**Kick-off: small six-axis articulated arm**

The regional education authority is equipping its technical colleges with training cells for handling, assembly and machine tending, and buys by open tender. Each cell needs one small six-axis arm. We plan 300 a year.

**Work**
- Reach 700 mm from the shoulder axis to the wrist centre.
- Payload 3 kg, its centre up to 60 mm ahead of the tool face and 40 mm off the tool axis.
- The first three axes reach at least 160°/s, the wrist axes at least 270°/s. The base turns through at least 300°.
- Repeatability within ±0.05 mm at the tool face.
- The forearm enters a 200 mm square machine hatch to a depth of 300 mm, user plugs and hoses not counted.

**Fixed interfaces**
- Floor plate with four M10 threads on a 150 mm square.
- Tool face to ISO 9409-1-31.5-4-M5.
- A separate control cabinet, supplying three-phase 200 V for the motors, 24 V and 5 V.
- Tools need ten 24 V lines of 1 A and four air lines of 4 mm tube, available on the forearm. No line may hang outside between the base and that point.

**Setting**
- Dry workshops, 5 to 40 °C, with some dust: IP40.
- Two people lift the arm onto its plate: 35 kg at most.
- Students work beside the cell. Every axis must hold when power fails. If control fails at full speed with the load on, the first three axes must be halted mechanically near the end of their range.
- College technicians do the repairs with hand tools and restore the zero positions without measuring equipment. The tender asks that motors, gears, bearings and other wear parts be catalogue items.

**Our shop**
We build cast and machined automation equipment. Our machining centre takes pieces up to about 400 mm long. The router takes longer ones, but cannot cut bearing fits.

## Design

## What each axis has to hold

The worst case is the arm stretched level. The load then acts 350 + 350 + 74.5 + 60 = 834.5 mm from the shoulder, which gives 3 × 9.81 × 0.8345 = 25 N m. The links add about 55 N m, from estimated masses of 7.5 kg (upper arm), 4 kg (elbow), 2.7 kg (forearm) and 1.3 kg (wrist).

Motor torque below is rated torque × total ratio, belt included, × 0.7 for efficiency.

| Axis | Static need, N m | Motor gives | Reducer rated / peak | Top speed | Motor rpm |
|---|---|---|---|---|---|
| J1 base | 0 | 107 | 87 / 217 | 245°/s | 4,900 |
| J2 shoulder | 80 | 107 | 87 / 217 | 185°/s | 3,700 |
| J3 elbow | 29 | 45 | 40 / 82 | 290°/s | 4,830 |
| J4 forearm roll | 4.5 | 22 | 16 / 34 | 300°/s | 5,000 |
| J5 wrist bend | 4.5 | 14 | 5.4 / 16 | 460°/s | 4,910 |
| J6 tool roll | 1.2 | 5.6 | 3.7 / 12 | 600°/s | 5,000 |

The reducers, not the motors, set the ratings. The J2 motor could peak at 4.46 × 120 × 0.7 = 375 N m, so the cabinet's drives must limit each motor to its reducer's peak. J2 is the tight one, with 7 N m in hand, so weight must stay near the shoulder.

All six reducers are strain wave units whose crossed roller bearings carry the joints; at J2, J3 and J5 a second bearing shares the load. J1 to J4 use hollow units.

## Keeping the lines inside

The harness decides the layout.

| Choice | Taken | Alternative, and why it loses |
|---|---|---|
| J1 motor | beside the axis, 1:1 belt | In line with the reducer: it blocks the bore, where a 24 mm sleeve carries the 22 mm harness |
| Upper arm | two cheeks | One cheek: the J2 coupling fills that reducer's 29 mm bore, so the lines have no way through. The second cheek's hollow bearing gives them one |
| J3 motor | in the bridge between the cheeks, 179 mm from J2 | At the elbow: 1.1 kg × 9.81 × 0.171 m adds 1.8 N m at J2, a quarter of its margin |
| J5 motor | across the forearm, 91 mm behind the wrist | On the wrist axis: it is 92 mm long and the fork is 68 mm wide inside |

The J4 motor hangs below the forearm axis, in the elbow's belly. Its belt turns a tube round the cable sleeve.

Twist is the price of inside lines. J1 twists 345 mm of harness by 170°, or 490° a metre. J4 twists 300 mm by 148° (490° a metre), and J3 190 mm by 130° (685° a metre). Jacketed cable is unsuitable here, so these stretches are loose greased cores in braid, to be bought for 720° a metre. At J2 the harness winds on a drum round the motor. Over 220° it takes up 3.84 rad × 43.8 mm = 168 mm, measured at the middle of its two rows, which a rolling loop in the cheek supplies.

## Cheeks longer than our machining centre

Each cheek is 62 + 350 + 52 = 464 mm long, so only the router takes it. We do not ask it for fits:

- In the drive cheek, the J2 and J3 reducers have 0.6 mm of play. A dowel and a diamond pin place each; their holes are reamed in one jig.
- In the support cheek, the bearing seats are 0.35 mm over size. The outer rings are bonded in, and the cheek is screwed down while the compound is wet, so the bearings find their own centres.
- The inner rings slide on their journals, so the cheek comes off again. Two threads in it jack it away from the bridge.

## Joints that must not slip

Twelve M4 screws, at about 6 kN each on a 57 mm circle, hold the J1 and J2 outputs. Friction gives 12 × 6,000 × 0.15 × 0.0285 = 308 N m against the 217 N m peak. A steel ring spreads the heads' pressure on the aluminium. The J3 screws lack one: 6,000 N on 22.6 mm² under each head is 265 MPa, above the yield of cast A356, so the elbow needs a ring too.

The nose has strength to spare. At its waist, 95 mm outside and 85 mm inside, 82 N m gives 82,000 / 30,200 = 2.7 MPa, and the J3 motor's own 223 N m gives 7.4 MPa; the fatigue strength of sand-cast A356 is about 50 MPa.

An Oldham coupling joins the J2 motor to its reducer, because each runs in its own bearings. Its tenons have 0.06 mm of play over 23 mm. For two tenons through 120:1 that is ±9 arc-seconds, or ±0.034 mm at the tool face.

## Halting a runaway

- **J1:** a 10 mm pin meets a post with a polyurethane bush at ±171°. Peak torque presses with about 2.7 kN.
- **J2:** two 12 mm pins, 70 mm from the axis, meet buffers at ±111°, with 217 / 0.07 = 3.1 kN.
- **J3:** lugs on the elbow meet a polyurethane ring at +42° and −222°. The lever is 83 × sin 42° = 55.5 mm, so peak torque gives 1.5 kN. At full speed the forearm and load, about 1.1 kg m² by estimate, bring ½ × 1.1 × 5.06² = 14 J, rotor not counted. We estimate that this crushes the ring's 16 mm wall by about 6 mm.
- **J4:** an 8 mm pin in the forearm meets a steel segment on the reducer's flange at ±149°. With the controller's limit alone, a runaway could twist off 200 V leads and their earth wire. The motor's own peak, 1.11 × 2 × 50 = 111 N m with nothing lost to friction, presses with 111 / 0.038 = 2.9 kN. Off centre, this puts up to 1.5 + 0.8 = 2.3 kN on one of the segment's two M3 screws, which shears at about 3.6 kN. At full speed the wrist and load, about 0.07 kg m² with the wrist bent square, add ½ × 0.07 × 5.24² = 1 J, rotor not counted. Steel meets steel, so that crash is to be tested.

Each motor has a spring-applied brake. At J2 it must hold about 80 / 120 = 0.67 N m.

## Materials and processes at 300 a year

Sand casting suits hollow links at this number. Die-casting tools would stand idle, and milling from solid would turn most of each block to chips.

| Pieces | Material | Process | What it asks of the shape |
|---|---|---|---|
| Base, connector box, turret, cheeks, arm covers, elbow, nose, forearm, wrist body | A356 | sand casting, milling | 1° draft; 2 to 3.5 mm stock on machined faces |
| Swing, fork and wrist plates, made pulleys, J4 drive tube, sleeve and mouth | 6061-T6 | turning, milling | round forms, open pockets |
| J2 hubs, J5 shaft, tool flange, flange ring, shaft cap, J3 keeper | C45 | turning; slots and flats milled | steps from one axis |
| Motor plates, output rings, J4 stop; bottom plate; J5 retainer | S235; DC01; 304 | laser cutting; motor plates also bored and tapped, the J4 stop counterbored | flat |
| Rear, side and rating plates, fork cap, elbow cover | 5052-H32 | laser cutting; the elbow cover is bent | one thickness |
| Forearm covers | ABS | injection moulding | 2 mm wall; one shape for both sides |
| J1 sleeve, J2 cable guide | PA12 | printing | no tool |
| J2 slider | acetal | milling | open tenons |
| Gaskets; wrist grommet | foam; NBR | cut from sheet | flat |
| Battery board | FR4 | circuit board | flat |

Bought are the servos, reducers, bearings, belts, motor pulleys, buffers, pins, connectors and air fittings.

## Building it, and opening it again

Assembly runs from the floor up:

1. J1 reducer, motor and belt go into the base, then the swing plate and turret.
2. J2 drive, drive cheek, J3 drive, elbow, and the support cheek with its wet compound.
3. Nose, J4 drive and stop, forearm, J5 drive, wrist.
4. Connector box and covers. The harness is laid in and tied stage by stage, before each joint closes over it.

Diamond pins are pressed into the made links on the bench and slide into the reducers, so pressing them in loads no reducer bearing.

In service, a slotted motor plate tensions each belt. Plugs, ring terminals and push-in fittings part the harness, so a new J1 or J4 belt passes over its end. A 4 mm key in paired notches sets J2 to J5 to zero. J1 and J6 have reamed holes for two pin gauges, which we are to make and pack with the arm; only their holes are in the model yet. J1's is a plate on the turret's pad: two 3 mm pins, 26 mm apart, hold it, and a 4 mm pin 22 mm below them reaches 18 mm past the pad into the base. This pin is ground flat above and below, because the height of the reducer and plates between the holes varies. Its back is cut 2 mm clear of the swing plate, which stands 1 mm proud. J6's has a 20 mm spigot for the recess in the tool face, a 5 mm pin for the tool's pin hole, and a 3 mm pin 8.75 mm further out for the flange ring, ground flat toward the axis and away from it, because the ring's screw holes let it sit 0.1 mm off centre. Without the spigot, the two pins in line would leave over a degree of play. A fresh battery plugs in before the old one comes out, so the turn counts survive.

## Verdict on each target

| Target | Verdict |
|---|---|
| 700 mm, 3 kg with offset | Reach met: 350 + 350 mm. Load not shown yet: J2 needs 80 of 87 N m on estimated masses, so the links must be weighed, and lightened if they are over; full-speed cycles and the tilting load on the reducer bearings to be worked out, then tested |
| 160 and 270°/s | Met: slowest are 185 and 300°/s |
| Base 300° | Met: 340° |
| ±0.05 mm | To be tested; the J2 coupling could use ±0.034 mm if load reversal takes up its play, and the reducers' scatter must be added to that from their data |
| Hatch 200 mm square, 300 mm deep | Met, with the depth counted from the tool face: 130 mm wide over the covers, 131 mm high over the socket cap |
| Floor plate, tool face, supplies | Met: 11 mm holes on 150 mm; ISO pattern; 200 V servos, 24 V brakes, 5 V encoders |
| Ten lines, four tubes, all inside | Met: twelve lines and four tubes |
| IP40, 5 to 40 °C | To be tested; foam under the large covers, bearings and seals at the joints; the enclosed motors' heating at 40 °C to be worked out first |
| 35 kg | Met on an estimate of 30 kg; to be weighed |
| Hold without power | To be tested: a brake on every motor, whose catalogue holding torque must first be compared with the need, 0.67 N m at J2 |
| Mechanical halt | Not met yet, and to be tested once changed; the stop forces above for J1 to J3 assume that the drives' torque limit still works. At J1 and J2 a full-speed crash goes through the buffers; the steel stops the arm, but dents the pin seats, which then need repair. Buffers, pins and seats of J1 to J3 must be sized anew for full speed plus the motors' own peaks with nothing lost to friction, 4.46 × 120 = 535 N m at J1 and J2 and 2.23 × 100 = 223 N m at J3, and the weight of arm and load, up to 80 N m more at J2 and 29 N m at J3; longer buffers cost some range, of which J1 has 40° to spare. Those peaks also exceed the grip of the output joints, 308 N m at J1 and J2 and 8 × 6,000 × 0.15 × 0.023 = 166 N m at J3, so their pins and screws must be checked in shear, and the reducers against their makers' limit for a single overload. The model that follows has none of the changes asked for here and below, and is not released until these stops are in it |
| Hand tools, zero, catalogue parts | Zero setting met for J2 to J5, with a key; open for J1 and J6 until their gauges are drawn. The rest missed in part: the J2 slider, our own pulleys and the high-twist leads are not catalogue items, and the bonded and pressed bearings need heat or a puller. A catalogue Oldham disc must replace the slider, with our hubs redrawn to suit, once we have checked that one which fits the reducer's 29 mm bore carries the motor's 4.46 N m peak; we must ask the authority whether it accepts our pulleys and leads as stocked spares, and a hot-air gun and puller as hand tools |

Still open: J4 and J5 stop metal on metal. J5 has no stop of its own, so the wrist strikes the forearm; it needs one with a buffer. J4's reducer, with a peak of 34 N m, must be checked for the crash's 111 N m, and J5's, with a peak of 16 N m, for 1.11 × 0.8 × 80 = 71 N m. J4's stop leaves it 296° of turn. A longer machining centre would let us bore the cheek seats and drop the bonding.

design.py (build123d, millimetres) builds the pieces and their assembly, and ends with product, the parts list, where each made piece names the folder of its shop programs. Its other words: bodies: what moves as one, the first standing still; joins: how the copies of a body hold; joints: a tree, each at 0 in the pose drawn; couples: gears, screws, belts and cables; cables: drawn only; order: each copy with the way it comes from, and how far; show: about six seconds of the product at work; stands: false if it is held, hung or bolted down; mounted: what a wall, door or bench holds; yearly: how many are made in a year; spec: the ratings, loads, sizes and flows of such a product; drives: what moves each axis; tools: tool points with their payload. Part 1 of 5:

FILE: design.py
"""Six-axis articulated arm, 700 mm reach, 3 kg payload.

Each casting is drawn in the frame of its link: upper arm along z, forearm along x, the near side at -y.
"""

import math
from bisect import bisect
from collections import defaultdict, namedtuple
from functools import cache

from build123d import *


# ---------------------------------------------------------------- axes
SHOULDER_Z = 280
ARM_LENGTH = 350
WRIST_X = 350
FLANGE_X = 74.5
POSE = {"J1": 0, "J2": -17, "J3": -6, "J4": 0, "J5": 5, "J6": 0}  # from upper arm upright, forearm level
LIMITS = {"J1": (-170, 170), "J2": (-110, 110), "J3": (-220, 40), "J4": (-148, 148), "J5": (-125, 125), "J6": (-360, 360)}

# ---------------------------------------------------------------- shop sizes
DRAFT = 1
STOCK = 2  # on cast faces that look along the pull, and in cored bores
SIDE_STOCK = 3.5  # on cast faces that lie along the pull; it holds their draft
LEAD = 0.5  # lead-in chamfer of seats and spigots
SLIP = 0.04  # play of a made spigot in its seat
TIGHT = 0.02  # so much under size: the hole of a pressed dowel
PIN_SINK, PIN_LAND = 0.5, 0.2  # a diamond pin's shank ends so far under the joint face; its two lands are this share of its diameter wide
EDGE_BREAK = 0.3  # on the machined edges that a hand meets
JOURNAL_TIGHT, SMALL_TIGHT = 0.01, 0.008  # so much over size is a pressed bearing's journal: k5, and m5 on the J5 input shaft; the outer ring of a 61808 slides in an H7 seat
# The cheeks are too long for the machining centre, and the router cuts no fits. So a dowel and a diamond pin each, all reamed in one jig, place the J2 and J3 reducers in the drive cheek,
# and the idlers are bonded into wide seats of the support cheek, where they find their own centres before the compound sets
ROUTED_PLAY = 0.6  # on the diameter, round the reducers
BOND_GAP = 0.35  # on the diameter, filled with retaining compound for gaps to 0.5: it takes up 0.15 either way on each seat's size, and 0.2 on their spacing
IDLER_PLAY, IDLER_FLOAT = 0.03, 1  # their inner rings slide on the journals, and stand so far off the shoulders
SEAT_TIGHT = 0.01  # so much under size is the seat of the bearing that locates the J5 input shaft; the bearings have C3 play for these fits
CORD, CORD_GROOVE = 1.5, (2, 1.15)  # O-rings, and the width and depth of their grooves: squeezed by 23%
NOTCH_W, NOTCH_LENGTH, NOTCH_DEPTH = 4, 10, 8  # an axis is at zero when a 4 mm key lies in the notches of both its links; their floors are level with each other
GASKET, COVER_GAP = 1.5, 1  # foam, and the height of the pads on which a cover lands: squeezed by a third
Thread = namedtuple("Thread", "pitch core clear sink head key")
METRIC = {3: Thread(0.5, 2.5, 3.4, 6, 5.5, 2.5), 4: Thread(0.7, 3.3, 4.5, 8, 7, 3), 5: Thread(0.8, 4.2, 5.5, 9.5, 8.5, 4), 6: Thread(1, 5, 6.6, 11, 10, 5), 8: Thread(1, 7, 9, 14, 13, 6)}  # M8 is the fine thread of the air fittings
WASHER = {3: (3.2, 7, 0.5), 4: (4.3, 9, 0.8)}


def ring(pcd, count, start=0, centre=(0, 0)):
    """Points on a bolt circle."""
    turns = [math.radians(start + 360 * k / count) for k in range(count)]
    return [(centre[0] + pcd / 2 * math.cos(t), centre[1] + pcd / 2 * math.sin(t)) for t in turns]


def around(radius, angle):
    """The (x, z) of a point about an axis along y; the angle runs from straight up toward +x, as the joints' do."""
    return ring(2 * radius, 1, 90 - angle)[0]


def corners(du, dv, centre=(0, 0)):
    """The four corners of a hole pattern du by dv."""
    return [(centre[0] + u * du / 2, centre[1] + v * dv / 2) for u, v in ((1, 1), (-1, 1), (-1, -1), (1, -1))]


# ---------------------------------------------------------------- bought drives
# Servos have the usual 60 and 40 mm flanges and shafts. The hollow units have catalogue sizes; size 25 is the high-torque build, alike outside.
# The flat units have the catalogue's 55 x 25 mm case and 49 mm bolt circle; their backs are open, and their wave generators have no bearings.
Servo = namedtuple("Servo", "watts torque peak frame flange stator brake length pilot pcd screw holes shaft shaft_length key key_end plug grams")
SERVO_400 = Servo(400, 1.27, 4.46, 60, 6, 62, 30, 114, 50, 70, 4, 4, 14, 30, 5, 24, 7, 1500)
SERVO_200 = Servo(200, 0.64, 2.23, 60, 6, 45, 30, 97, 50, 70, 4, 4, 11, 30, 4, 24, 7, 1100)
SERVO_100 = Servo(100, 0.32, 1.11, 40, 5, 52, 24, 92, 30, 46, 4, 2, 8, 25, 3, 24, 5, 600)
SERVO_50 = Servo(50, 0.16, 0.56, 40, 5, 40, 24, 80, 30, 46, 4, 2, 8, 25, 3, 17, 5, 480)
PILOT_H, SHAFT_SHOULDER, KEY_START, END_SCREW = 2.5, 3, 8, (3, 8)

Hollow = namedtuple("Hollow", "size ratio rated peak flange thick pcd screw body depth face bore shaft output out_pcd out_count out_screw dowel end end_pcd grams")
GEAR_25 = Hollow(25, 120, 87, 217, 115, 9, 102, 4, 90, 27.5, 21, 29, 35, 76, 57, 12, 4, (6, 14), 42, 35.5, (1488, 420, 140))
GEAR_20 = Hollow(20, 100, 40, 82, 95, 8, 84, 3, 74, 25.5, 19, 21, 26, 62, 46, 8, 4, (5, 12), 34, 27.5, (984, 276, 84))
GEAR_17 = Hollow(17, 50, 16, 34, 84, 7, 74, 3, 64, 28.5, 20, 19, 24, 54, 40, 12, 3, (3, 8), 32, 25.5, (720, 200, 80))
GEAR_SCREWS = 12
GEAR_PROUD = 3  # the output stands so far above the body, and is the pilot of the next link
GEAR_END = 6  # the input end stands so far below the body
OUTPUT_RING = (68, 46, 2)  # steel, under the heads of the J1 and J2 output screws: outside, bore, thickness
FLAT_D, FLAT_BODY, FLAT_FACE, FLAT_OUTPUT, FLAT_PCD, FLAT_OUT_PCD, FLAT_BORE, FLAT_CAM = 55, 23, 25, 40, 49, 28, 12, 9.8  # flat unit, size 14
FLAT_DOWEL, FLAT_DOWEL_AT, BACK_SEAL, FACE_SEAL = (3, 6), [(0, 17)], 37, 18  # the seals by their bores
Flat = namedtuple("Flat", "ratio rated peak")
FLAT_J5, FLAT_J6 = Flat(80, 5.4, 16), Flat(50, 3.7, 12)
FLAT_SCREWS, FLAT_HOLES = ring(FLAT_PCD, 6), ring(FLAT_OUT_PCD, 10)
BEARING_J2, BEARING_J3, BEARING_WRIST = (90, 115, 13), (60, 78, 10), (40, 52, 7)  # 61818, 61812, 61808
BEARING_BELT, BEARING_TIP = (7, 14, 5), (6, 12, 4)  # 687 and MR126, on the J5 input shaft

BELT_PITCH, BELT_LAND, BELT_BACK = 3, 0.38, 0.8  # HTD 3M
GROOVE_D, GROOVE_DEPTH = 2, 1.28
BIG_TEETH, SMALL_TEETH = 48, 24
Belt = namedtuple("Belt", "teeth width driven driver")
BELT_J1, BELT_J3 = Belt(84, 9, BIG_TEETH, BIG_TEETH), Belt(162, 9, BIG_TEETH, BIG_TEETH)
BELT_J4, BELT_J5 = Belt(67, 6, BIG_TEETH, SMALL_TEETH), Belt(97, 6, 32, 40)
PULLEY_RIM, PULLEY_FLANGE, TUBE_WALL = 49, 1.5, 5  # flange of the made pulleys; end wall of the drive tube
COUPLING_D, COUPLING_SLOT, SLIDER_T, TENON, SLIDER_PLAY = 23, (6, 4), 4, 3.5, 0.25  # Oldham coupling of J2: across; width and depth of its slots; the slider
TENON_PLAY = 0.06
HUB_FLANGE, HUB_ROOM, MOTOR_HUB_END, MOTOR_HUB_SCREW = 4, 24, 35, 16  # the last two from the motor's flange
J5_KEY, J5_COLLAR, J5_SHAFT_FLAT, J5_PULLEY_END = (3, 8, 1.8), (11, 2), 0.5, 61.8  # key, to suit the reducer's keyway for servo shafts: width, length, depth of its seat
J5_RETAINER = (35.8, 12, 0.8)  # it shuts the 687's outer ring into its seat, under the reducer's back: outside, bore, thickness
J5_SET_BACK = J5_RETAINER[2] + SLIP  # from the reducer's back to that bearing
J6_CAP = (11, 1.5, 0.3)  # across, floor, and the gap over the shaft's end


def dowel_spot(gear, count=1):
    """A hollow reducer's output has two dowel holes, each between two screws. A link on the pilot needs one of them, for a diamond pin."""
    return ring(gear.out_pcd, count, 180 / gear.out_count)


def dowel_depth(dowel):
    return dowel[1] / 2 + 0.5


def pitch_radius(teeth):
    return teeth * BELT_PITCH / (2 * math.pi)


def tip_radius(teeth):
    return round(pitch_radius(teeth) - BELT_LAND, 2)


def centres(belt):
    """The distance between the pulleys at which the belt is taut."""
    big, small, span = pitch_radius(belt.driven), pitch_radius(belt.driver), belt.teeth
    for _ in range(20):
        slant = math.asin((big - small) / span)
        span = (belt.teeth * BELT_PITCH - big * (math.pi + 2 * slant) - small * (math.pi - 2 * slant)) / (2 * math.cos(slant))
    return round(span, 2)


# ---------------------------------------------------------------- base
FOOT, FOOT_H, FOOT_CORNER = 180, 18, 15
FOOT_BOLTS = corners(150, 150)
FOOT_DOWELS = [(82, 45), (82, -45)]
BASE_PARTING = 10
DRUM_R, DRUM_TOP, DRUM_WALL = 81.5, 162, 7
RING_R, RING_TOP = 75.5, 175.5
TAIL_X, TAIL_HALF, TAIL_TOP = -107, 63.5, 157
BASE_CEILING = 158
BOTTOM_Z, BOTTOM_T, BOTTOM_R, BOTTOM_TAIL = 5, 2, 84, (-88, 57)
BOLT_SEAT = 1.6  # depth of the spot faces in the foot
BOTTOM_SCREWS = [(56, 56), (56, -56), (-42, 68), (-42, -68)]
J1_SEAT = 172
J1_MOTOR_X, J1_MOTOR_Z, J1_BELT_Z = -centres(BELT_J1), 120, 132
J1_PLATE_SCREWS = corners(28, 84, (J1_MOTOR_X, 0))
BASE_CLIP, BASE_CLIP_Z = (-20, 61), 60
BASE_GAUGE_Z = 169  # the J1 zeroing gauge hangs on the turret's pad, and its pin enters a hole in the ring
# J1 stop: a hardened pin in the swing plate and the turret meets a sleeved post in the base at 171 degrees
J1_PIN, J1_PIN_R, J1_PIN_Z = (10, 28), 81.5, 164
J1_POST, J1_POST_R, J1_POST_BOSS, BUFFER_J1 = (10, 35), 85.5, (24, 140, 88), (18, 13)  # the post stands well into the pin's track; its boss: across, bottom, from J1
Clip = namedtuple("Clip", "bore reach")
BASE_CLIP_SIZE, ARM_CLIP_SIZE, FORK_CLIP_SIZE, CLIP_BAND, CLIP_W = Clip(22, 17), Clip(20, 16), Clip(8, 10.5), 1.5, 12
POWER_PLUG, SIGNAL_PLUG, PLUG_LENGTH = (9, 18), (7, 14), 24  # in-line plugs, mated
J6_POWER_PLUG, J6_SIGNAL_PLUG = (8, 11), (6.5, 12)  # they pass the J4 sleeve beside the leads that lie in it

# ---------------------------------------------------------------- connector box
BOX_REAR, BOX_W, BOX_H, BOX_Z, BOX_CORNER, BOX_WALL, BOX_FLANGE = -168, 125, 146, 83, 8, 5, 8
BOX_WINDOW = (92, 76)
BOX_SCREWS = corners(76, 104, (0, BOX_Z))
PANEL_T, REAR_T = 3, 5
REAR_PLATE = (121, 142)
REAR_SCREWS = corners(108, 129, (0, BOX_Z))
HAN_Y, HAN_HOLES, HAN_CUTOUT = 27, (32, 83), (36, 66)  # heavy-duty sockets, size 10B
SIDE_Y, SIDE_X, SIDE_PLATE = -60, -137.5, (55, 99)
SIDE_SCREWS = corners(46, 90, (SIDE_X, BOX_Z))
SIDE_SOCKET = (SIDE_X, 103)
SIDE_FITTINGS = corners(22, 22, (SIDE_X, 62))
SOCKET_FLANGE, SOCKET_HOLES, SOCKET_BORE, SOCKET_T, SOCKET_H, SOCKET_DEPTH = 27, 20, 17, 2, 23, 10
SOCKET_THREAD, SOCKET_CAP = (22, 14), (25, 14, 34)  # M22 x 1 and where it starts; the cap: across, bottom, top
FITTING_H, FITTING_DEPTH, HAN_DEPTH = 16, 10, 15
BOARD, BOARD_T, BOARD_X, BOARD_Y, BOARD_HOLES, STANDOFF = (38, 40), 1.6, -140, -27, (30, 32), 10
BOARD_PLUGS = [(8, 9), (-8, 9), (8, -9)]  # cell, encoders, spare cell
BOX_FLOOR = 17
CELL_AT, CELL_D, CELL_LENGTH, CELL_HOLES = (-140, 20), 14.5, 50, 30
RATING_PLATE, RATING_X = (34, 72, 0.5), -139
EARTH_AT, LUG_T, LUG_LENGTH, EARTH_WASHER = (0, 141), 0.8, 14, (4.3, 8, 0.5)

# ---------------------------------------------------------------- swing plate and turret
SWING_R, SWING_Z, SWING_TOP, SWING_PILOT = 89.5, 177, 201, 132
TURRET_Z, TURRET_R, TURRET_RIM = 184, 90, 197
TURRET_CONE = (35, 213)
TURRET_SCREWS = [p for start in (-16, 16) for p in ring(160, 4, start)]
TURRET_SCREW_Z = 192
ZERO_PAD, ZERO_PAD_Y, ZERO_MARKS = (38, 186, 199.5), -88.5, [(-13, 191), (13, 191)]  # pad for the zeroing gauge: width, bottom, top; its face and its holes
NECK_HALF, NECK_PROFILE = 35, [(81, 194), (56, 236), (58, 258)]
HEAD_R, HEAD_HALF, HEAD_ROOM = 62, 52, 55
J2_MOTOR_Y, J2_IDLER_BORE, IDLER_Y = -7.5, 82, 55
IDLER_SHOULDER = IDLER_Y - IDLER_FLOAT
J2_NOTCH_R = 59.5
# J2 stop: two hardened pins in the support cheek meet buffers on the flanks of a cast lug
J2_PIN, J2_PIN_PROUD, J2_PIN_R, J2_PIN_ANGLE, J2_STOP = (12, 35), 14, 70, 28, 111
BUFFER_J2, BUFFER_J2_Y, BUFFER_STUD, STOP_LUG_Y = (14, 12), 44.5, (5, 10), (30, 51.5)
SLEEVE_J1, SLEEVE_J4 = (27, 24, 44, 80), (18, 16.5, 32, 150)  # outside, bore, flange, length
SLEEVE_J1_PCD, SLEEVE_J4_PCD, SLEEVE_T, SLEEVE_COLLAR = 37, 25.5, 3, 4.5
MOUTH_D, MOUTH_BORE, MOUTH_R, MOUTH_NOSE, MOUTH_SOCKET, MOUTH_TIGHT = 25, 16.2, 3.5, 5, 8, 0.04  # bell mouth on the J4 sleeve's free end, of the sleeve's metal, so that it stays tight when warm
TIE_W, TIE_T, TIE_Z = 2.5, 1, 4
GUIDE_R, GUIDE_Y, GUIDE_ARC, GUIDE_RIM, GUIDE_TIE = 38.5, (70, 106), (240, 420), (47, 76, 1.5), (3.6, 71)  # cable guide on the J2 motor; rim: radius, y, thickness; tie: width, y

# ---------------------------------------------------------------- upper arm
ELBOW_R, ARM_HALF, ARM_BLEND = 52, 46, 324
CHEEK_IN, CHEEK_RIM, CHEEK_FLOOR, CHEEK_WALL = 53, 96, 59, 5
COVER_H, COVER_CROWN, COVER_EDGE, COVER_WALL, COVER_SEAT = 16, 480, 9, 3.5, 5
COVER_SCREWS = [(42.5, 48), (-42.5, 48), (40, 320), (-40, 320)]
BRIDGE_Z, BRIDGE_END, BRIDGE_FRONT, BRIDGE_H = ARM_LENGTH - centres(BELT_J3), 33, 62, 80
BRIDGE_SCREWS = corners(48, 44, (0, BRIDGE_Z))
JACK_SCREWS = [(0, BRIDGE_Z + 25), (0, BRIDGE_Z - 25)]  # threads by which the support cheek is lifted off
BRIDGE_WINDOW = (13, 48, 32)  # centre x, length, height
STUB, STUB_PAD, STUB_WALL = (82, 72), (86, 116, 3), 10
J2_WEB, J3_SEAT, J3_MOTOR_Y, J3_BELT_Y = 8, -65, -77, -98
COVER_REBATE = 4.5
J3_PLATE_HOLES = (28, 86)  # a key reaches the upper pair between the belt's runs
J3_PLATE_SCREWS = corners(*J3_PLATE_HOLES, (0, BRIDGE_Z))
J3_DOWELS = ring(GEAR_20.pcd, 2, 0, (0, ARM_LENGTH))
J2_PINS, J2_BOSS_Y = [around(J2_PIN_R, side * J2_PIN_ANGLE) for side in (1, -1)], CHEEK_IN - J2_PIN_PROUD + J2_PIN[1]
GAP_R, LOOP_R, LOOP_Y, LOOP_Z, PLUG_Y, PLUG_Z = 33.1, 26, 92, 186, 67, 152
ARM_CLIPS = [(LOOP_R - ARM_CLIP_SIZE.reach, 72, 112), (-ARM_CLIP_SIZE.reach, 68, 283)]  # seats of their screws
ARM_EARTH = (28, 66, 222)  # seat of the earth screw
# J3 stop: a lug on each far edge of the elbow meets a polyurethane ring on a cast post of the support cheek
BUFFER_J3, J3_POST_R, J3_OVERRUN = (56, 24, 12), 83, 2  # outside, bore, thickness; from the axis; degrees past each limit
J3_POST_D, J3_POST_SEAT, J3_POST_ROOM, J3_POST_BOSSES = BUFFER_J3[1] + 0.3, 55.5, 62, [(33, 60.5), (20, 63)]  # behind its seat: radius, top
J3_POST_AT, J3_POST_END = (0, ARM_LENGTH - J3_POST_R), J3_POST_SEAT - BUFFER_J3[2]
KEEPER, KEEPER_HUB, KEEPER_SINK = (36, 1.5), (12.8, 6), 4.5  # it holds the ring on the post: across, thickness
J3_NOTCH_R = 45.5

# ---------------------------------------------------------------- elbow and nose
ELBOW_HALF, ELBOW_FRONT, ELBOW_WEB, J3_IDLER_BORE = 52, 81, 8, 54
ELBOW_ROWS = [(4, 50, 51, 5), (30, 50.8, 51.8, 4), (54, 51, 51.7, 2.9), (72, 51, 51.2, 2.15), (ELBOW_FRONT + SIDE_STOCK, 51, 51, 2)]  # x, half width, half height, fullness
ELBOW_FLAT = (11, 3)  # zeroing flat beside the nose: length, depth
TOP_FLAT = (50.3, 11)  # on the far edge: its z and width
TOP_RIB, TOP_RIB_X = (46, 10, 54), 66  # across the top, behind the nose: length, width, top
STRIKER_X, STRIKER_Y, STRIKER_ROOT = (31, 72), (41, 51.5), 14  # the lugs of the J3 stop
STRIKER_Z = J3_POST_R * math.cos(math.radians(LIMITS["J3"][1] + J3_OVERRUN)) - BUFFER_J3[0] / 2
BELLY_HALF, BELLY_WALL, BELLY_Z, BELLY_FRONT = 40.5, 5, -82, 68
CHIN_X, CHIN_Z = 50, -60  # the belly's front slopes back from this height to this place on its underside
BACK = [(-20, 50), (-58, 28), (-58, -68), (-44, BELLY_Z)]  # the three faces under the elbow cover
BACK_COVER_W, BACK_COVER_T, BACK_COVER_R, BACK_COVER_SHORT, BACK_SCREW_Y, BACK_SCREW_IN = 80, 1.5, 2, 2, 35, 7
BACK_WINDOW = (72, -67, 33)  # width, bottom, top
ELBOW_CLIP, ELBOW_EARTH, CLIP_SPACER = (-10, 2), (6, -9), (4.3, 8, 5)  # screws in the web; the spacer lifts the clip over the output screws
J4_MOTOR_X, J4_MOTOR_Z, J4_BELT_X = 37, -centres(BELT_J4), 50
J4_PLATE_SCREWS = corners(58, 18, (0, J4_MOTOR_Z))
NOSE_PILOT, NOSE_FLANGE, NOSE_SCREWS, NOSE_DOWEL = 58, 9, ring(78, 4, 45), [(0, 39)]
NOSE_SPIGOT = NOSE_PILOT - 2.5 * SLIP
NOSE_END, NOSE_WAIST, NOSE_R, NOSE_ROOM = 180.5, (131, 47.5), 51, 42.5
J4_SEAT, J4_BEARING_X, NOSE_WEB = 164.5, 80, 91
# J4 stop: a hardened pin in the forearm passes over the reducer's screws, and meets a segment under two of them at 149 degrees
J4_STOP, J4_STOP_SINK, J4_STOP_SCREWS = (32.5, 42, 8, 25), 3.5, ring(GEAR_17.pcd, GEAR_SCREWS, 15)[8:10]  # inner and outer radius, thickness, half its angle
J4_PIN, J4_PIN_R = (8, 18), 38

# ---------------------------------------------------------------- forearm
FOREARM_X, FOREARM_WALL, FOREARM_HALF, FOREARM_FLAT = 181.5, 4.5, 50.5, 49.5
FOREARM_ROWS = [(FOREARM_X - SIDE_STOCK, 50.5, 50.5, 2), (196, 50, 49.3, 2), (218, 49, 46, 2.1), (244, 48, 42.6, 2.3), (268, 46, 39.5, 2.4)]
OVAL_X, OVAL_REAR, OVAL_FRONT, OVAL_BLEND = 254, 41.5, 37.5, 8
FORK_X, FORK_HALF, FORK_SEAM, FORK_WALL = 286, 34, 275, 5
FORK_SCREWS, FORK_DOWELS = [(280.5, 33.5), (280.5, -33.5)], [(280.5, 26), (280.5, -26)]
FORK_HOLE, FORK_CAP, FORK_CAP_SCREWS = 48, (65, 54, 1.5), [(29, 0), (-29, 0)]
OVAL_SCREWS = [(219, 0), (329, 32), (329, -32)]
OVAL_PAD = 6
OVAL_COVER_H, OVAL_COVER_WALL, OVAL_COVER_EDGE, OVAL_PANEL = 13, 2, 4, (296, 116, 36, 0.6)  # raised panel: centre, length, height, rise
PAD_X, PAD_Y, PAD_TOP = (217, 275), -38, 46
PAD_SOCKET, PAD_FITTINGS = (232, -20), corners(15, 15, (260.5, -20))  # a socket wrench goes over each fitting
TOP_BOSS, TOP_BOSS_AT = (24, 10, 45.5), (213, 24)  # length, width, top
J5_MOTOR_X, J5_MOTOR_Y, J5_BACK = WRIST_X - centres(BELT_J5), 36.5, 50
J5_FLOOR, J5_HUB, J5_FLOOR_X = (63, 53), (20, 56.6), 316  # behind the reducer, and round its input bearing: across, end in y
J5_PLATE_SCREWS = corners(18, 56, (J5_MOTOR_X, 0))
J5_BELT_Y = 57
FORK_CLIP, FORK_POCKET = (299, -12), (20, 28, 2.5)  # the clip's screw; length, height and depth of its pocket
FOREARM_EARTH = (250, 31)  # under the near cover
J6_PLUG_Y, J6_PLUGS = -14, {"J6 power": (255, -25.5), "J6 encoder": (242, -27)}  # under the J5 motor
J5_NOTCH_R, J5_NOTCH_LENGTH, FORK_FLAT = 33, 12, (16, 36.5)  # the flat round the fork plate's notch: length, z

# ---------------------------------------------------------------- wrist
WRIST_REAR, WRIST_FRONT, WRIST_W, WRIST_H, WRIST_EDGE, WRIST_WALL = -50.5, 46, 66, 72, 10, 4
WRIST_PLATE_X, WRIST_PILOT, WRIST_BEVEL = 54, 60, 1.5
WRIST_SCREWS = corners(51, 57)
BRACKET_HOLES = [(50, 14.5), (50, -14.5)]  # for a tool's hose bracket; plugged
J5_IDLER_BORE, J5_IDLER_Y, J5_WEB, J5_WEB_HALF = 35, 35, 4, 21
GROMMET_T, GROMMET_TIGHT, GROMMET_SLIT = 5, 0.6, 1  # it grips the wrist's leads in the idler
GROMMET_HOLES = {"J6 power": (11, 3, 4), "J6 encoder": (-11, 5.5, 3.5), "wrist earth": (8, -7, 2.5)}  # x, z, across
WRIST_EARTH = ring(51, 1, 285)  # on the back of the wrist plate
J6_MOTOR_X, J6_BACK = 35, 43
J6_SCREW_TURN = 15
RING_T = 4.5  # its screws' heads stay 1 mm behind the tool face, so a tool centres in the recess
RING_GAUGE = ring(FLAT_PCD, 1, -J6_SCREW_TURN)  # in line with the tool's pin when J6 is at zero
TOOL_PCD, TOOL_PIN, TOOL_RECESS, TOOL_D = 31.5, 5, 20, 40  # ISO 9409-1-31.5-4-M5
TOOL_SCREWS = [FLAT_HOLES[k] for k in (2, 3, 5, 7, 8)]  # all that the tool's holes leave room for

# ---------------------------------------------------------------- motor plates: width, length over the ears, thickness, screws, screw size, way of the slots
Plate = namedtuple("Plate", "servo size thick screws screw slot")
PLATE_J1 = Plate(SERVO_400, (60, 98), 4, corners(28, 84), 4, 0)
PLATE_J3 = Plate(SERVO_200, (60, 102), 4, corners(*J3_PLATE_HOLES), 4, 90)
PLATE_J4 = Plate(SERVO_100, (40, 68), 5, corners(18, 58), 3, 0)
PLATE_J5 = Plate(SERVO_100, (40, 68), 5, corners(18, 56), 3, 0)
SLOT_TRAVEL = 3


# ================================================================ features
# A feature starts on a plane whose normal points at the tool. CUTS keeps those of the piece last built, for its programs.
Cut = namedtuple("Cut", "kind name planes size")
CUTS = []
HANG = (Align.CENTER, Align.CENTER, Align.MAX)
STAND = (Align.CENTER, Align.CENTER, Align.MIN)
SIDES = {"X": ((1, 0, 0), (0, 1, 0), (0, 0, 1)), "Y": ((0, 1, 0), (1, 0, 0), (0, 0, 1)), "Z": ((0, 0, 1), (1, 0, 0), (0, 1, 0))}


def on(side, level, points=((0, 0),)):
    """Planes that look toward side ("+X", "-Y", ...) at that coordinate, one at each point of the other two axes."""
    normal, u, v = map(Vector, SIDES[side[1]])
    return [Plane(normal * level + u * a + v * b, x_dir=u, z_dir=normal * int(side[0] + "1")) for a, b in points]


def turned(profile, axis=Axis.Z):
    """A solid of revolution from (radius, place along the axis) points."""
    out = Vector(0, 0, 1) if axis == Axis.X else Vector(1, 0, 0)
    return Solid.revolve(Face(Wire.make_polygon([out * r + axis.direction * h for r, h in profile])), 360, axis)


def take(kind, name, planes, tool, **size):
    """Cuts the tool out of the piece in hand at each plane."""
    CUTS.append(Cut(kind, name, planes, size))
    add([tool.moved(plane.location) for plane in planes], mode=Mode.SUBTRACT)


def slab(w, h, r, low, high):
    with BuildPart() as block:
        with BuildSketch(Plane.XY.offset(low)):
            RectangleRounded(w, h, r) if r else Rectangle(w, h)
        extrude(amount=high - low)
    return block.part


def faced(name, planes, w, h, rise=6):
    """A flat face, w by h, open all round."""
    take("face", name, planes, slab(w, h, 0, 0, rise), w=w, h=h, rise=rise)


def pocketed(name, planes, w, h, r, depth):
    take("pocket", name, planes, slab(w, h, r, -depth, 0), w=w, h=h, r=r, depth=depth)


def slotted(name, planes, w, h, depth):
    """A slot with round ends; the smaller of w and h is its width."""
    pocketed(name, planes, w, h, min(w, h) / 2 - 0.05, depth)


def notched(side, level, radius, way, centre=(0, 0)):
    """A deep zeroing notch, cut into a rim from the side; its round floor lies radius from the centre. way is (1, 0), (0, 1) or their opposite."""
    at = [c + w * (radius + NOTCH_LENGTH / 2) for c, w in zip(centre, way)]
    slotted("zeroing notch", on(side, level, [at]), *[NOTCH_LENGTH if w else NOTCH_W for w in way], NOTCH_DEPTH)


def bored(name, planes, d, depth, fit=False, lead=LEAD):
    """A round seat with a flat floor."""
    mouth = [(d / 2 + lead, 0), (d / 2, -lead)] if lead else [(d / 2, 0)]
    take("bore", name, planes, turned([(0, 0), *mouth, (d / 2, -depth), (0, -depth)]), d=d, depth=depth, fit=fit, lead=lead)


def spigot(name, planes, d, depth, around, lead=LEAD):
    """A round boss, left standing by clearing a circle around it."""
    take("spigot", name, planes, turned([(d / 2 - lead, 0), (around / 2, 0), (around / 2, -depth), (d / 2, -depth), *([(d / 2, -lead)] if lead else [])]), d=d, depth=depth, around=around, lead=lead)


def drill_point(d, depth):
    return [(d / 2, -depth), (0, -depth - d / 2 * math.tan(math.radians(20)))]


def drilled(name, planes, d, depth, through=True):
    take("drill", name, planes, turned([(0, 0), (d / 2, 0), *([(d / 2, -depth), (0, -depth)] if through else drill_point(d, depth))]), d=d, depth=depth, through=through)


def sunk(name, planes, d, depth):
    take("sink", name, planes, turned([(0, 0), (d / 2, 0), (d / 2, -depth), (0, -depth)]), d=d, depth=depth)


def counterbored(name, planes, screw, sink, depth):
    """A clearance hole through depth, with the head's seat at sink."""
    drilled(name, planes, METRIC[screw].clear, depth)
    sunk(name, planes, METRIC[screw].sink, sink)


def countersunk(name, planes, screw, depth):
    top, clear = 2.24 * screw / 2, METRIC[screw].clear / 2
    take("countersink", name, planes, turned([(0, 0), (top, 0), (clear, clear - top), (clear, -depth), (0, -depth)]), d=2 * clear, top=2 * top, depth=depth)


def tapped(name, planes, screw, depth, through=False):
    """A thread, plain at its major diameter; a blind one is drilled three pitches deeper."""
    thread = METRIC[screw]
    below = [(0, -depth)] if through else [(thread.core / 2, -depth), *drill_point(thread.core, depth + 3 * thread.pitch)]
    take("tap", name, planes, turned([(0, 0), (screw / 2, 0), (screw / 2, -depth), *below]), d=screw, depth=depth, through=through)


def reamed(name, planes, d, depth, through=False):
    core = round(d, 1) - 0.2
    below = [(0, -depth)] if through else [(core / 2, -depth), *drill_point(core, depth + 1)]
    take("ream", name, planes, turned([(0, 0), (d / 2 + 0.3, 0), (d / 2, -0.3), (d / 2, -depth), *below]), d=d, depth=depth, through=through)


# ================================================================ cast forms
def sketch_of(shape, *size, at=(0, 0)):
    with BuildSketch() as outline:
        with Locations(at):
            shape(*size)
    return outline.face()


def polygon_of(points, radius=0, skip=()):
    """A polygon whose corners, but for those numbered in skip, are rounded."""
    with BuildSketch() as outline:
        Polygon(*points, align=None)
        if radius:
            sharp = [Vector(*points[k]) for k in skip]
            fillet([v for v in outline.vertices() if all((Vector(v) - p).length > 1e-6 for p in sharp)], radius)
    return outline.face()


def drafted(outline, height, edge=0, both=False, angle=DRAFT):
    """The outline raised along +Z with draft and its top edge rounded; both: to each side of the parting."""
    outline = outline if outline.normal_at().Z > 0 else -outline
    body = Solid.extrude_taper(outline, (0, 0, height), angle) if angle else Solid.extrude(outline, (0, 0, height))
    if body.center().Z < 0:
        body = body.mirror(Plane.XY)
    if edge:
        body = body.fillet(edge, body.faces().sort_by(Axis.Z)[-1].edges())
    return body.fuse(body.mirror(Plane.XY)) if both else body


def along_y(body, start=0, way=-1):
    """A body raised from an (x, z) outline, set at y = start and pointing that way."""
    body = body.moved(Plane.XZ.location)
    return (body if way < 0 else body.mirror(Plane.XZ)).moved(Pos(0, start, 0))


def along_x(body, start=0, way=1):
    """A body raised from a (y, z) outline, set at x = start and pointing that way."""
    body = body.moved(Plane.YZ.location)
    return (body if way > 0 else body.mirror(Plane.YZ)).moved(Pos(start, 0, 0))


def block(x, y, z, edge=0):
    """A box between three pairs of coordinates."""
    (x0, x1), (y0, y1), (z0, z1) = sorted(x), sorted(y), sorted(z)
    body = Solid.make_box(x1 - x0, y1 - y0, z1 - z0, Plane((x0, y0, z0)))
    return body.fillet(edge, body.edges()) if edge else body


def blended(body, other, radius):
    """Two bodies joined, with a fillet where they meet."""
    whole = body.fuse(other).solid()
    return whole.fillet(radius, new_edges(body, other, combined=whole))


def section(x, half_y, half_z, fullness):
    """The outline of a link across X: 2 is an ellipse, 5 nearly square."""
    turns = [k * math.pi / 200 for k in range(401)]
    fine = [Vector(x, *(h * math.copysign(abs(c) ** (2 / fullness), c) for h, c in ((half_y, round(math.cos(t), 9)), (half_z, round(math.sin(t), 9))))) for t in turns]
    run = [0]
    for a, b in zip(fine, fine[1:]):
        run.append(run[-1] + (b - a).length)
    spots = [(bisect(run, s) - 1, s) for s in (run[-1] * k / 32 for k in range(32))]
    return Wire([Edge.make_spline([fine[i] + (fine[i + 1] - fine[i]) * ((s - run[i]) / (run[i + 1] - run[i])) for i, s in spots], periodic=True, parameters=list(range(33)))])


def lofted(rows, wall=0, turn=0):
    """A smooth link through rows (x, half width, half height, fullness); with wall, the room inside it."""
    return Solid.make_loft([section(x, y - wall, z - wall, n) if not turn else section(x, z - wall, y - wall, n).rotate(Axis.X, turn) for x, y, z, n in rows])


# ================================================================ base
def tail_outline(rear, half, radius):
    return polygon_of([(rear, -half), (0, -half), (0, half), (rear, half)], radius, skip=(1, 2))


def post_boss():
    """The outline of the boss that holds the stop post; it runs out into the drum."""
    return sketch_of(SlotCenterToCenter, 10, J1_POST_BOSS[0], at=(5 - J1_POST_BOSS[2], 0))


@cache
def base_skin():
    lean = math.tan(math.radians(DRAFT))
    foot = sketch_of(RectangleRounded, FOOT, FOOT, FOOT_CORNER)
    with BuildPart() as skin:
        with BuildSketch(Plane.XZ) as drum:
            top = DRUM_R - lean * (DRUM_TOP - FOOT_H)
            Polygon((0, BASE_PARTING), (DRUM_R + 6, BASE_PARTING), (DRUM_R + 6, FOOT_H), (DRUM_R, FOOT_H), (top, DRUM_TOP), (RING_R, DRUM_TOP), (RING_R - 0.3, RING_TOP + STOCK), (0, RING_TOP + STOCK), align=None)
            fillet(drum.vertices().filter_by(lambda v: abs(v.X - DRUM_R) < 0.01), 4)
        revolve(axis=Axis.Z)
        with Locations((0, 0, BASE_PARTING)):
            add(drafted(foot, FOOT_H - BASE_PARTING, edge=2))
            add(drafted(foot, BASE_PARTING + STOCK).mirror(Plane.XY))
            add(drafted(tail_outline(TAIL_X - STOCK - 2.5, TAIL_HALF, 0), TAIL_TOP - BASE_PARTING, edge=5))
        with Locations((0, 0, TAIL_TOP - 4)):
            add(drafted(post_boss(), DRUM_TOP - TAIL_TOP + 4, angle=3))
    return skin.part


@cache
def base_room():
    with BuildPart() as room:
        inner = DRUM_R - DRUM_WALL
        add(turned([(0, -6), (inner, -6), (inner - 2.6, BASE_CEILING - 4), (inner - 6.6, BASE_CEILING), (GEAR_25.body / 2 - STOCK, BASE_CEILING), (GEAR_25.body / 2 - STOCK, J1_SEAT + STOCK),
                    (GEAR_25.flange / 2 - STOCK, J1_SEAT + STOCK), (GEAR_25.flange / 2 - STOCK, RING_TOP + 6), (0, RING_TOP + 6)]))
        with Locations((0, 0, BASE_PARTING + 6)):
            add(drafted(tail_outline(TAIL_X + 10, TAIL_HALF - 6.5, 5), TAIL_TOP - BASE_PARTING - 13, edge=4))
        with Locations((0, 0, -6)):
            add(drafted(tail_outline(BOTTOM_TAIL[0] + 2, BOTTOM_TAIL[1] - 5, 2), 26, angle=0))  # the way in for the motor
        add(block((TAIL_X + 4, TAIL_X + 20), (-43, 43), (BOX_Z - 35, BOX_Z + 35), edge=3))  # thin wall where the window is cut
        for side in (1, -1):
            with Locations((0, 0, J1_MOTOR_Z + PLATE_J1.thick - STOCK)):  # ribs for the motor plate
                add(drafted(sketch_of(SlotOverall, 41, 13, at=(J1_MOTOR_X, side * J1_PLATE_SCREWS[0][1])), 40, angle=0), mode=Mode.SUBTRACT)
        with Locations((0, 0, J1_POST_BOSS[1])):
            add(drafted(post_boss(), DRUM_TOP - J1_POST_BOSS[1], angle=0), mode=Mode.SUBTRACT)
        add(block((BASE_CLIP[0] - 7, BASE_CLIP[0] + 7), (BASE_CLIP[1] - 5, DRUM_R), (BASE_CLIP_Z, BASE_CLIP_Z + 9)), mode=Mode.SUBTRACT)  # lug for the harness clip
    return room.part


def bottom_outline(play=0):
    with BuildSketch() as outline:
        Circle(BOTTOM_R - play)
        add(tail_outline(BOTTOM_TAIL[0] + play, BOTTOM_TAIL[1] - play, 6))
    return outline.face()


def make_base():
    with BuildPart() as base:
        add(base_skin())
        add(base_room(), mode=Mode.SUBTRACT)
        faced("mounting face", on("-Z", 0), FOOT + 4, FOOT + 4)
        bored("bottom plate recess", on("-Z", 0), 2 * BOTTOM_R, BOTTOM_Z, lead=0)
        pocketed("bottom plate recess", on("-Z", 0, [(BOTTOM_TAIL[0] / 2, 0)]), -BOTTOM_TAIL[0], 2 * BOTTOM_TAIL[1], 6, BOTTOM_Z)
        pocketed("motor plate seats", on("-Z", J1_MOTOR_Z, [(J1_MOTOR_X, y) for y in (40, -40)]), 60, 21, 9.5, PLATE_J1.thick)
        tapped("bottom plate screws", on("-Z", BOTTOM_Z, BOTTOM_SCREWS), 4, 8)
        reamed("locating pins", on("-Z", 0, FOOT_DOWELS), 6, 8)
        drilled("floor bolts", on("-Z", 0, FOOT_BOLTS), 11, FOOT_H)
        tapped("motor plate screws", on("-Z", J1_MOTOR_Z + PLATE_J1.thick, J1_PLATE_SCREWS), 4, 9)
        tapped("harness clip", on("-Z", BASE_CLIP_Z, [BASE_CLIP]), 4, 9, through=True)
        faced("top face", on("+Z", RING_TOP), 2 * RING_R + 4, 2 * RING_R + 4)
        bored("reducer seat", on("+Z", RING_TOP), GEAR_25.flange + 1.5, RING_TOP - J1_SEAT)
        bored("reducer bore", on("+Z", J1_SEAT), GEAR_25.body, J1_SEAT - BASE_CEILING + 0.5, fit=True)
        tapped("reducer screws", on("+Z", J1_SEAT, ring(GEAR_25.pcd, GEAR_SCREWS, 15)), 4, 8)
        reamed("stop post", on("+Z", DRUM_TOP, [(-J1_POST_R, 0)]), J1_POST[0] - TIGHT, DRUM_TOP - J1_POST_BOSS[1], through=True)
        sunk("bolt seats", on("+Z", FOOT_H + 1, FOOT_BOLTS), 20, BOLT_SEAT + 1)
        faced("box face", on("-X", TAIL_X, [(0, BOX_Z)]), 2 * TAIL_HALF + 4, BOX_H + 8)
        pocketed("cable window", on("-X", TAIL_X, [(0, BOX_Z)]), *BOX_WINDOW, 10, 13.5)
        tapped("box screws", on("-X", TAIL_X, BOX_SCREWS), 5, 13, through=True)
        reamed("zeroing gauge", on("-Y", -RING_R, [(0, BASE_GAUGE_Z)]), 4, 7)
    return base.part


def make_bottom_plate():
    with BuildPart() as plate:
        extrude(bottom_outline(0.5), BOTTOM_T, dir=(0, 0, 1))
        with Locations(*BOTTOM_SCREWS):
            Hole(METRIC[4].clear / 2)
    return plate.part


@cache
def box_skin():
    return along_x(drafted(sketch_of(RectangleRounded, BOX_W, BOX_H, BOX_CORNER, at=(0, BOX_Z)), TAIL_X - BOX_REAR + 2 * STOCK), TAIL_X + STOCK, -1)


@cache
def box_room():
    with BuildPart() as room:
        with BuildSketch(Plane.YZ.offset(BOX_REAR - 6)) as inside:
            with Locations((1, BOX_Z)):  # the near wall is thicker, for the side plate's seat
                Rectangle(BOX_W - 2 * BOX_WALL - 4, 2 * (BOX_Z - BOX_FLOOR))
            with Locations(*REAR_SCREWS):
                Circle(5.5, mode=Mode.SUBTRACT)  # corner columns
        extrude(amount=TAIL_X - BOX_FLANGE - BOX_REAR + 6)
        add(along_x(drafted(sketch_of(RectangleRounded, *BOX_WINDOW, 10, at=(0, BOX_Z)), BOX_FLANGE + 8, angle=0), TAIL_X - BOX_FLANGE - 2))
    return room.part


BOARD_SCREWS = corners(*BOARD_HOLES, (BOARD_X, BOARD_Y))
CELL_SCREWS = [(CELL_AT[0], CELL_AT[1] + y * CELL_HOLES / 2) for y in (1, -1)]
BOX_UNDER = BOX_Z - BOX_H / 2 + 1.5  # seat of the screws in the floor


def make_connector_box():
    with BuildPart() as box:
        add(box_skin())
        add(box_room(), mode=Mode.SUBTRACT)
        faced("base face", on("+X", TAIL_X, [(0, BOX_Z)]), BOX_W + 4, BOX_H + 4)
        drilled("base screws", on("+X", TAIL_X, BOX_SCREWS), METRIC[5].clear, BOX_FLANGE)
        faced("rear face", on("-X", BOX_REAR, [(0, BOX_Z)]), BOX_W + 4, BOX_H + 4)
        tapped("rear plate screws", on("-X", BOX_REAR, REAR_SCREWS), 4, 9)
        pocketed("side plate seat", on("-Y", SIDE_Y - 3, [(SIDE_X, BOX_Z)]), SIDE_PLATE[0] + 1, SIDE_PLATE[1] + 1, 3.5, 3)
        pocketed("side window", on("-Y", SIDE_Y, [(SIDE_X, BOX_Z - 4)]), 38, 76, 5.5, 6.5)
        tapped("side plate screws", on("-Y", SIDE_Y, SIDE_SCREWS), 3, 7)
        counterbored("board and cell screws", on("-Z", BOX_UNDER - 2, BOARD_SCREWS + CELL_SCREWS), 3, 2, BOX_FLOOR - BOX_UNDER + 2)
    return box.part


HAN_SCREWS = [p for y in (HAN_Y, -HAN_Y) for p in corners(*HAN_HOLES, (y, 0))]


def make_rear_plate():
    with BuildPart() as plate:
        with BuildSketch():
            RectangleRounded(*REAR_PLATE, BOX_CORNER - 2)
            with Locations((HAN_Y, 0), (-HAN_Y, 0)):
                RectangleRounded(*HAN_CUTOUT, 3, mode=Mode.SUBTRACT)
            with Locations(*[(y, z - BOX_Z) for y, z in REAR_SCREWS]):
                Circle(METRIC[4].clear / 2, mode=Mode.SUBTRACT)
        extrude(amount=REAR_T)
        tapped("socket and earth screws", on("+Z", REAR_T, [*HAN_SCREWS, (EARTH_AT[0], BOX_Z - EARTH_AT[1])]), 4, REAR_T, through=True)
    return plate.part


def make_side_plate():
    def own(points):
        return [(x - SIDE_X, z - BOX_Z) for x, z in points]

    with BuildPart() as plate:
        with BuildSketch():
            RectangleRounded(*SIDE_PLATE, 3.5)
            with Locations(*own([SIDE_SOCKET])):
                Circle(SOCKET_BORE / 2, mode=Mode.SUBTRACT)
            with Locations(*own(SIDE_SCREWS)):
                Circle(METRIC[3].clear / 2, mode=Mode.SUBTRACT)
        extrude(amount=PANEL_T)
        tapped("socket screws", on("+Z", PANEL_T, own(corners(SOCKET_HOLES, SOCKET_HOLES, SIDE_SOCKET))), 3, PANEL_T, through=True)
        tapped("air fittings", on("+Z", PANEL_T, own(SIDE_FITTINGS)), 8, PANEL_T, through=True)
    return plate.part


def make_rating_plate():
    with BuildPart() as plate:
        with BuildSketch():
            RectangleRounded(*RATING_PLATE[:2], 2)
        extrude(amount=RATING_PLATE[2])
    return plate.part


def make_battery_board():
    with BuildPart() as board:
        with BuildSketch():
            Rectangle(*BOARD)
            with Locations(*corners(*BOARD_HOLES)):
                Circle(1.6, mode=Mode.SUBTRACT)
        extrude(amount=BOARD_T)
    return board.part


# ================================================================ turret
J1_FACE = J1_SEAT + GEAR_25.face
SWING_BORE = SLEEVE_J1[0] + 0.6
SWING_INSIDE = [(GEAR_25.flange / 2 + 1.5, SWING_Z), (GEAR_25.flange / 2 + 1.5, J1_SEAT + GEAR_25.thick + 5.5), (GEAR_25.body / 2 + 1.5, J1_SEAT + GEAR_25.thick + 5.5), (GEAR_25.body / 2 + 1.5, J1_FACE - GEAR_PROUD + 0.6),
                (GEAR_25.output / 2 + LEAD, J1_FACE - GEAR_PROUD + 0.6), (GEAR_25.output / 2, J1_FACE - GEAR_PROUD + 0.6 + LEAD), (GEAR_25.output / 2, J1_FACE), (SWING_BORE / 2, J1_FACE)]
SWING_SPIGOT = SWING_PILOT - 2.5 * SLIP  # the stop pin clocks the turret; this play takes up the scatter of its place
SWING_OUTSIDE = [(45, SWING_TOP), (SWING_SPIGOT / 2 - 1, TURRET_Z + 7), (SWING_SPIGOT / 2, TURRET_Z + 6), (SWING_SPIGOT / 2, TURRET_Z), (SWING_R - LEAD, TURRET_Z), (SWING_R, TURRET_Z - LEAD), (SWING_R, SWING_Z + LEAD), (SWING_R - LEAD, SWING_Z)]

def make_swing_plate():
    with BuildPart() as plate:
        add(turned([*SWING_INSIDE, (SWING_BORE / 2, SWING_TOP), *SWING_OUTSIDE]))
        drilled("output screws", on("+Z", SWING_TOP, ring(GEAR_25.out_pcd, GEAR_25.out_count)), METRIC[4].clear, SWING_TOP - J1_FACE)
        tapped("sleeve screws", on("+Z", SWING_TOP, ring(SLEEVE_J1_PCD, 3, 45)), 3, SWING_TOP - J1_FACE, through=True)
        tapped("turret screws", on("+Z", TURRET_Z, TURRET_SCREWS), 5, TURRET_Z - SWING_Z, through=True)
        reamed("output dowel", on("+Z", SWING_TOP, dowel_spot(GEAR_25)), GEAR_25.dowel[0] - TIGHT, SWING_TOP - J1_FACE, through=True)
        reamed("stop pin", on("+Z", TURRET_Z, [(J1_PIN_R, 0)]), J1_PIN[0] - TIGHT, TURRET_Z - SWING_Z, through=True)
    return plate.part


def make_output_ring():
    outside, bore, thick = OUTPUT_RING
    with BuildPart() as plate:
        with BuildSketch():
            Circle(outside / 2)
            Circle(bore / 2, mode=Mode.SUBTRACT)
            with Locations(*ring(GEAR_25.out_pcd, GEAR_25.out_count)):
                Circle(METRIC[GEAR_25.out_screw].clear / 2, mode=Mode.SUBTRACT)
        extrude(amount=thick)
    return plate.part


def buffer_seats():
    """On the lug's two flanks: each buffer lies along the path of its pin, and leans with the draft."""
    seats = []
    for side in (1, -1):
        angle = side * (J2_PIN_ANGLE + J2_STOP)
        (x, z), (u, w) = around(J2_PIN_R, angle), around(1, angle - side * 90)
        seat = Vector(x, BUFFER_J2_Y, SHOULDER_Z + z) - Vector(u, 0, w) * (J2_PIN[0] / 2 + BUFFER_J2[1])
        seats.append(Plane(seat, x_dir=(x, 0, z), z_dir=(u, math.tan(math.radians(DRAFT)), w)))
    return seats


def stop_lug():
    (root, end), seat = STOP_LUG_Y, buffer_seats()[0]
    middle = seat.from_local_coords((0, math.copysign(BUFFER_J2_Y - root, -seat.y_dir.Y), 0))
    flank = [middle + seat.x_dir * along for along in (-14, 20)]
    return along_y(drafted(polygon_of([(p.X, p.Z) for p in flank] + [(-p.X, p.Z) for p in flank[::-1]]), end - root, edge=1), root, 1)


@cache
def turret_skin():
    toe, waist, top = NECK_PROFILE
    with BuildSketch() as neck:
        with BuildLine():
            ThreePointArc(toe, waist, top)
            Line(top, (-top[0], top[1]))
            ThreePointArc(*[(-x, z) for x, z in (top, waist, toe)])
            Polyline((-toe[0], toe[1]), (-toe[0], TURRET_Z + 1), (toe[0], TURRET_Z + 1), toe)
        make_face()
    width, low, high = ZERO_PAD
    with BuildPart() as skin:
        disc = turned([(0, TURRET_Z - SIDE_STOCK), (TURRET_R, TURRET_Z - SIDE_STOCK), (TURRET_R, TURRET_RIM - 1), TURRET_CONE, (0, TURRET_CONE[1] + 5)])
        head = along_y(drafted(sketch_of(Circle, HEAD_R + 0.4, at=(0, SHOULDER_Z)), HEAD_HALF + STOCK, both=True))
        foot, crown = (blended(along_y(drafted(neck.face(), NECK_HALF, both=True)), end, 4) for end in (disc, head))
        add(foot)
        add(crown.split(Plane.XY.offset(TURRET_CONE[1] + 2), Keep.TOP))
        add(disc - disc.fillet(4, disc.edges().filter_by(GeomType.CIRCLE).sort_by(Axis.Z)[1:2]), mode=Mode.SUBTRACT)
        add(along_y(drafted(sketch_of(Circle, BEARING_J2[0] / 2 + 6, at=(0, SHOULDER_Z)), BEARING_J2[2] + 8), HEAD_HALF - 1, 1))
        add(stop_lug())
        add(along_y(drafted(sketch_of(RectangleRounded, width, high - low, 2, at=(0, (low + high) / 2)), 20 + STOCK + 0.5), ZERO_PAD_Y + 20))
    return skin.part


@cache
def turret_room():
    seat, idler, hole = GEAR_25.body / 2 - STOCK, J2_IDLER_BORE / 2 - STOCK, SERVO_400.pilot / 2 - STOCK
    with BuildPart() as room:
        with Locations((0, 0, SHOULDER_Z)):
            add(turned([(0, -60), (seat, -60), (seat, -38), (HEAD_ROOM, -35), (HEAD_ROOM, -19), (HEAD_ROOM - 3, -16), (hole, -16), (hole, J2_MOTOR_Y + STOCK), (HEAD_ROOM - 3, J2_MOTOR_Y + STOCK),
                        (HEAD_ROOM, J2_MOTOR_Y + 5), (HEAD_ROOM, 41), (HEAD_ROOM - 3, 44), (idler, 44), (idler, 76), (0, 76)], Axis.Y))
        with Locations((0, 0, 200)):
            add(drafted(sketch_of(RectangleRounded, 98, 2 * NECK_HALF - 12, 8), 50, edge=3, angle=0))
        add(turned([(0, TURRET_Z - 10), (SWING_PILOT / 2 - STOCK, TURRET_Z - 10), (SWING_PILOT / 2 - STOCK, 196.5), (46, 203), (33, 209), (0, 209)]))
    return room.part


def make_turret():
    axis = [(0, SHOULDER_Z)]
    idler_end = IDLER_Y + BEARING_J2[2] + 1
    with BuildPart() as turret:
        add(turret_skin())
        add(turret_room(), mode=Mode.SUBTRACT)
        faced("underside", on("-Z", TURRET_Z), 2 * TURRET_R + 4, 2 * TURRET_R + 4)
        bored("swing plate pilot", on("-Z", TURRET_Z), SWING_PILOT, 9, fit=True)
        reamed("stop pin", on("-Z", TURRET_Z, [(J1_PIN_R, 0)]), J1_PIN[0] + SLIP / 2, J1_PIN_Z + J1_PIN[1] + 0.5 - TURRET_Z)
        drilled("swing plate screws", on("-Z", TURRET_Z, TURRET_SCREWS), METRIC[5].clear, TURRET_SCREW_Z + 1 - TURRET_Z)
        sunk("screw heads", on("+Z", TURRET_SCREW_Z + 14, TURRET_SCREWS), METRIC[5].sink, 14)
        faced("reducer face", on("-Y", -HEAD_HALF, axis), 2 * HEAD_R + 2, 2 * HEAD_R + 2, rise=3)
        bored("reducer bore", on("-Y", -HEAD_HALF, axis), GEAR_25.body, 16, fit=True)
        bored("motor pilot", on("-Y", -16, axis), SERVO_400.pilot, 11, fit=True, lead=0)
        tapped("reducer screws", on("-Y", -HEAD_HALF, ring(GEAR_25.pcd, GEAR_SCREWS, 15, axis[0])), 4, 8)
        tapped("motor screws", on("-Y", -16, ring(SERVO_400.pcd, 4, 45, axis[0])), 4, J2_MOTOR_Y + STOCK + 16, through=True)
        faced("zeroing pad", on("-Y", ZERO_PAD_Y, [(0, ZERO_MARKS[0][1])]), ZERO_PAD[0] + 4, 20)
        reamed("zeroing gauge", on("-Y", ZERO_PAD_Y, ZERO_MARKS), 3, 5)
        faced("idler end", on("+Y", idler_end, axis), 104, 104)
        spigot("idler journal", on("+Y", idler_end, axis), BEARING_J2[0] - IDLER_PLAY, idler_end - IDLER_SHOULDER, 104)
        spigot("idler shoulder", on("+Y", IDLER_SHOULDER, axis), BEARING_J2[0] + 6, IDLER_SHOULDER - HEAD_HALF, 2 * HEAD_R + 2, lead=0)
        bored("cable way", on("+Y", idler_end, axis), J2_IDLER_BORE, idler_end - 43, lead=1)
        bored("motor seat", on("+Y", J2_MOTOR_Y + 3, axis), J2_IDLER_BORE - 1, 3, lead=0)
        slotted("zeroing notch", on("-X", -HEAD_R, [(HEAD_HALF, SHOULDER_Z)]), 2 * NOTCH_LENGTH, NOTCH_W, HEAD_R - J2_NOTCH_R)
        tapped("stop buffers", buffer_seats(), BUFFER_STUD[0], BUFFER_STUD[1] + 1.5)
    return turret.part


# ================================================================ upper arm
@cache
def arm_outline(inset=0):
    """Two round ends, blended into a parallel middle."""
    low, high, half, blend = HEAD_R - inset, ELBOW_R - inset, ARM_HALF - inset, ARM_BLEND + inset
    with BuildSketch() as outline:
        with BuildLine():
            ends = []
            for r, z, way in ((low, 0, 1), (high, ARM_LENGTH, -1)):
                reach = math.sqrt((r + blend) ** 2 - (half + blend) ** 2)
                x, dz = r * (half + blend) / (r + blend), way * r * reach / (r + blend)
                ThreePointArc((x, z + dz), (0, z - way * r), (-x, z + dz))
                for side in (1, -1):
                    TangentArc((side * half, z + way * reach), (side * x, z + dz), tangent=(0, -way))
                ends.append(z + way * reach)
            for side in (1, -1):
                Line((side * half, ends[0]), (side * half, ends[1]))
        make_face()
    return outline.face()


def cover_bosses(radius):
    """The outlines of the bosses for the cover's screws; each runs out into the wall."""
    return [sketch_of(SlotCenterToCenter, 16, 2 * radius, at=(x + math.copysign(8, x), z)) for x, z in COVER_SCREWS]


def cheek_body(side):
    return along_y(drafted(arm_outline(), CHEEK_RIM + STOCK - CHEEK_IN, edge=2), side * (CHEEK_RIM + STOCK), -side)


def cheek_room(side, bosses):
    """The trough under the cover, less the cover's screw bosses and the round bosses (x, z, radius, top)."""
    with BuildPart() as room:
        add(along_y(drafted(arm_outline(CHEEK_WALL), CHEEK_RIM + 6 - CHEEK_FLOOR, edge=3), side * (CHEEK_RIM + 6), -side))
        for outline, top in [*[(sketch_of(Circle, radius, at=(x, z)), top) for x, z, radius, top in bosses], *[(boss, CHEEK_RIM + 7) for boss in cover_bosses(6.5)]]:
            add(along_y(drafted(outline, top - CHEEK_IN, angle=0), side * CHEEK_IN, side), mode=Mode.SUBTRACT)
    return room.part


def bridge_outline(half, height, front, step):
    points = [(half, front / 2), (half - step, height / 2), (step - half, height / 2), (-half, front / 2)]
    return polygon_of([(x, BRIDGE_Z + z) for x, z in points + [(-x, -z) for x, z in points]], 5)


J2_FACE = -HEAD_HALF - GEAR_25.face
J2_STEPS = [(GEAR_25.flange / 2 + 1, -HEAD_HALF - GEAR_25.thick - 5.5), (GEAR_25.body / 2 + 1, J2_FACE + GEAR_PROUD - 0.6), ((GEAR_25.output + ROUTED_PLAY) / 2, J2_FACE)]
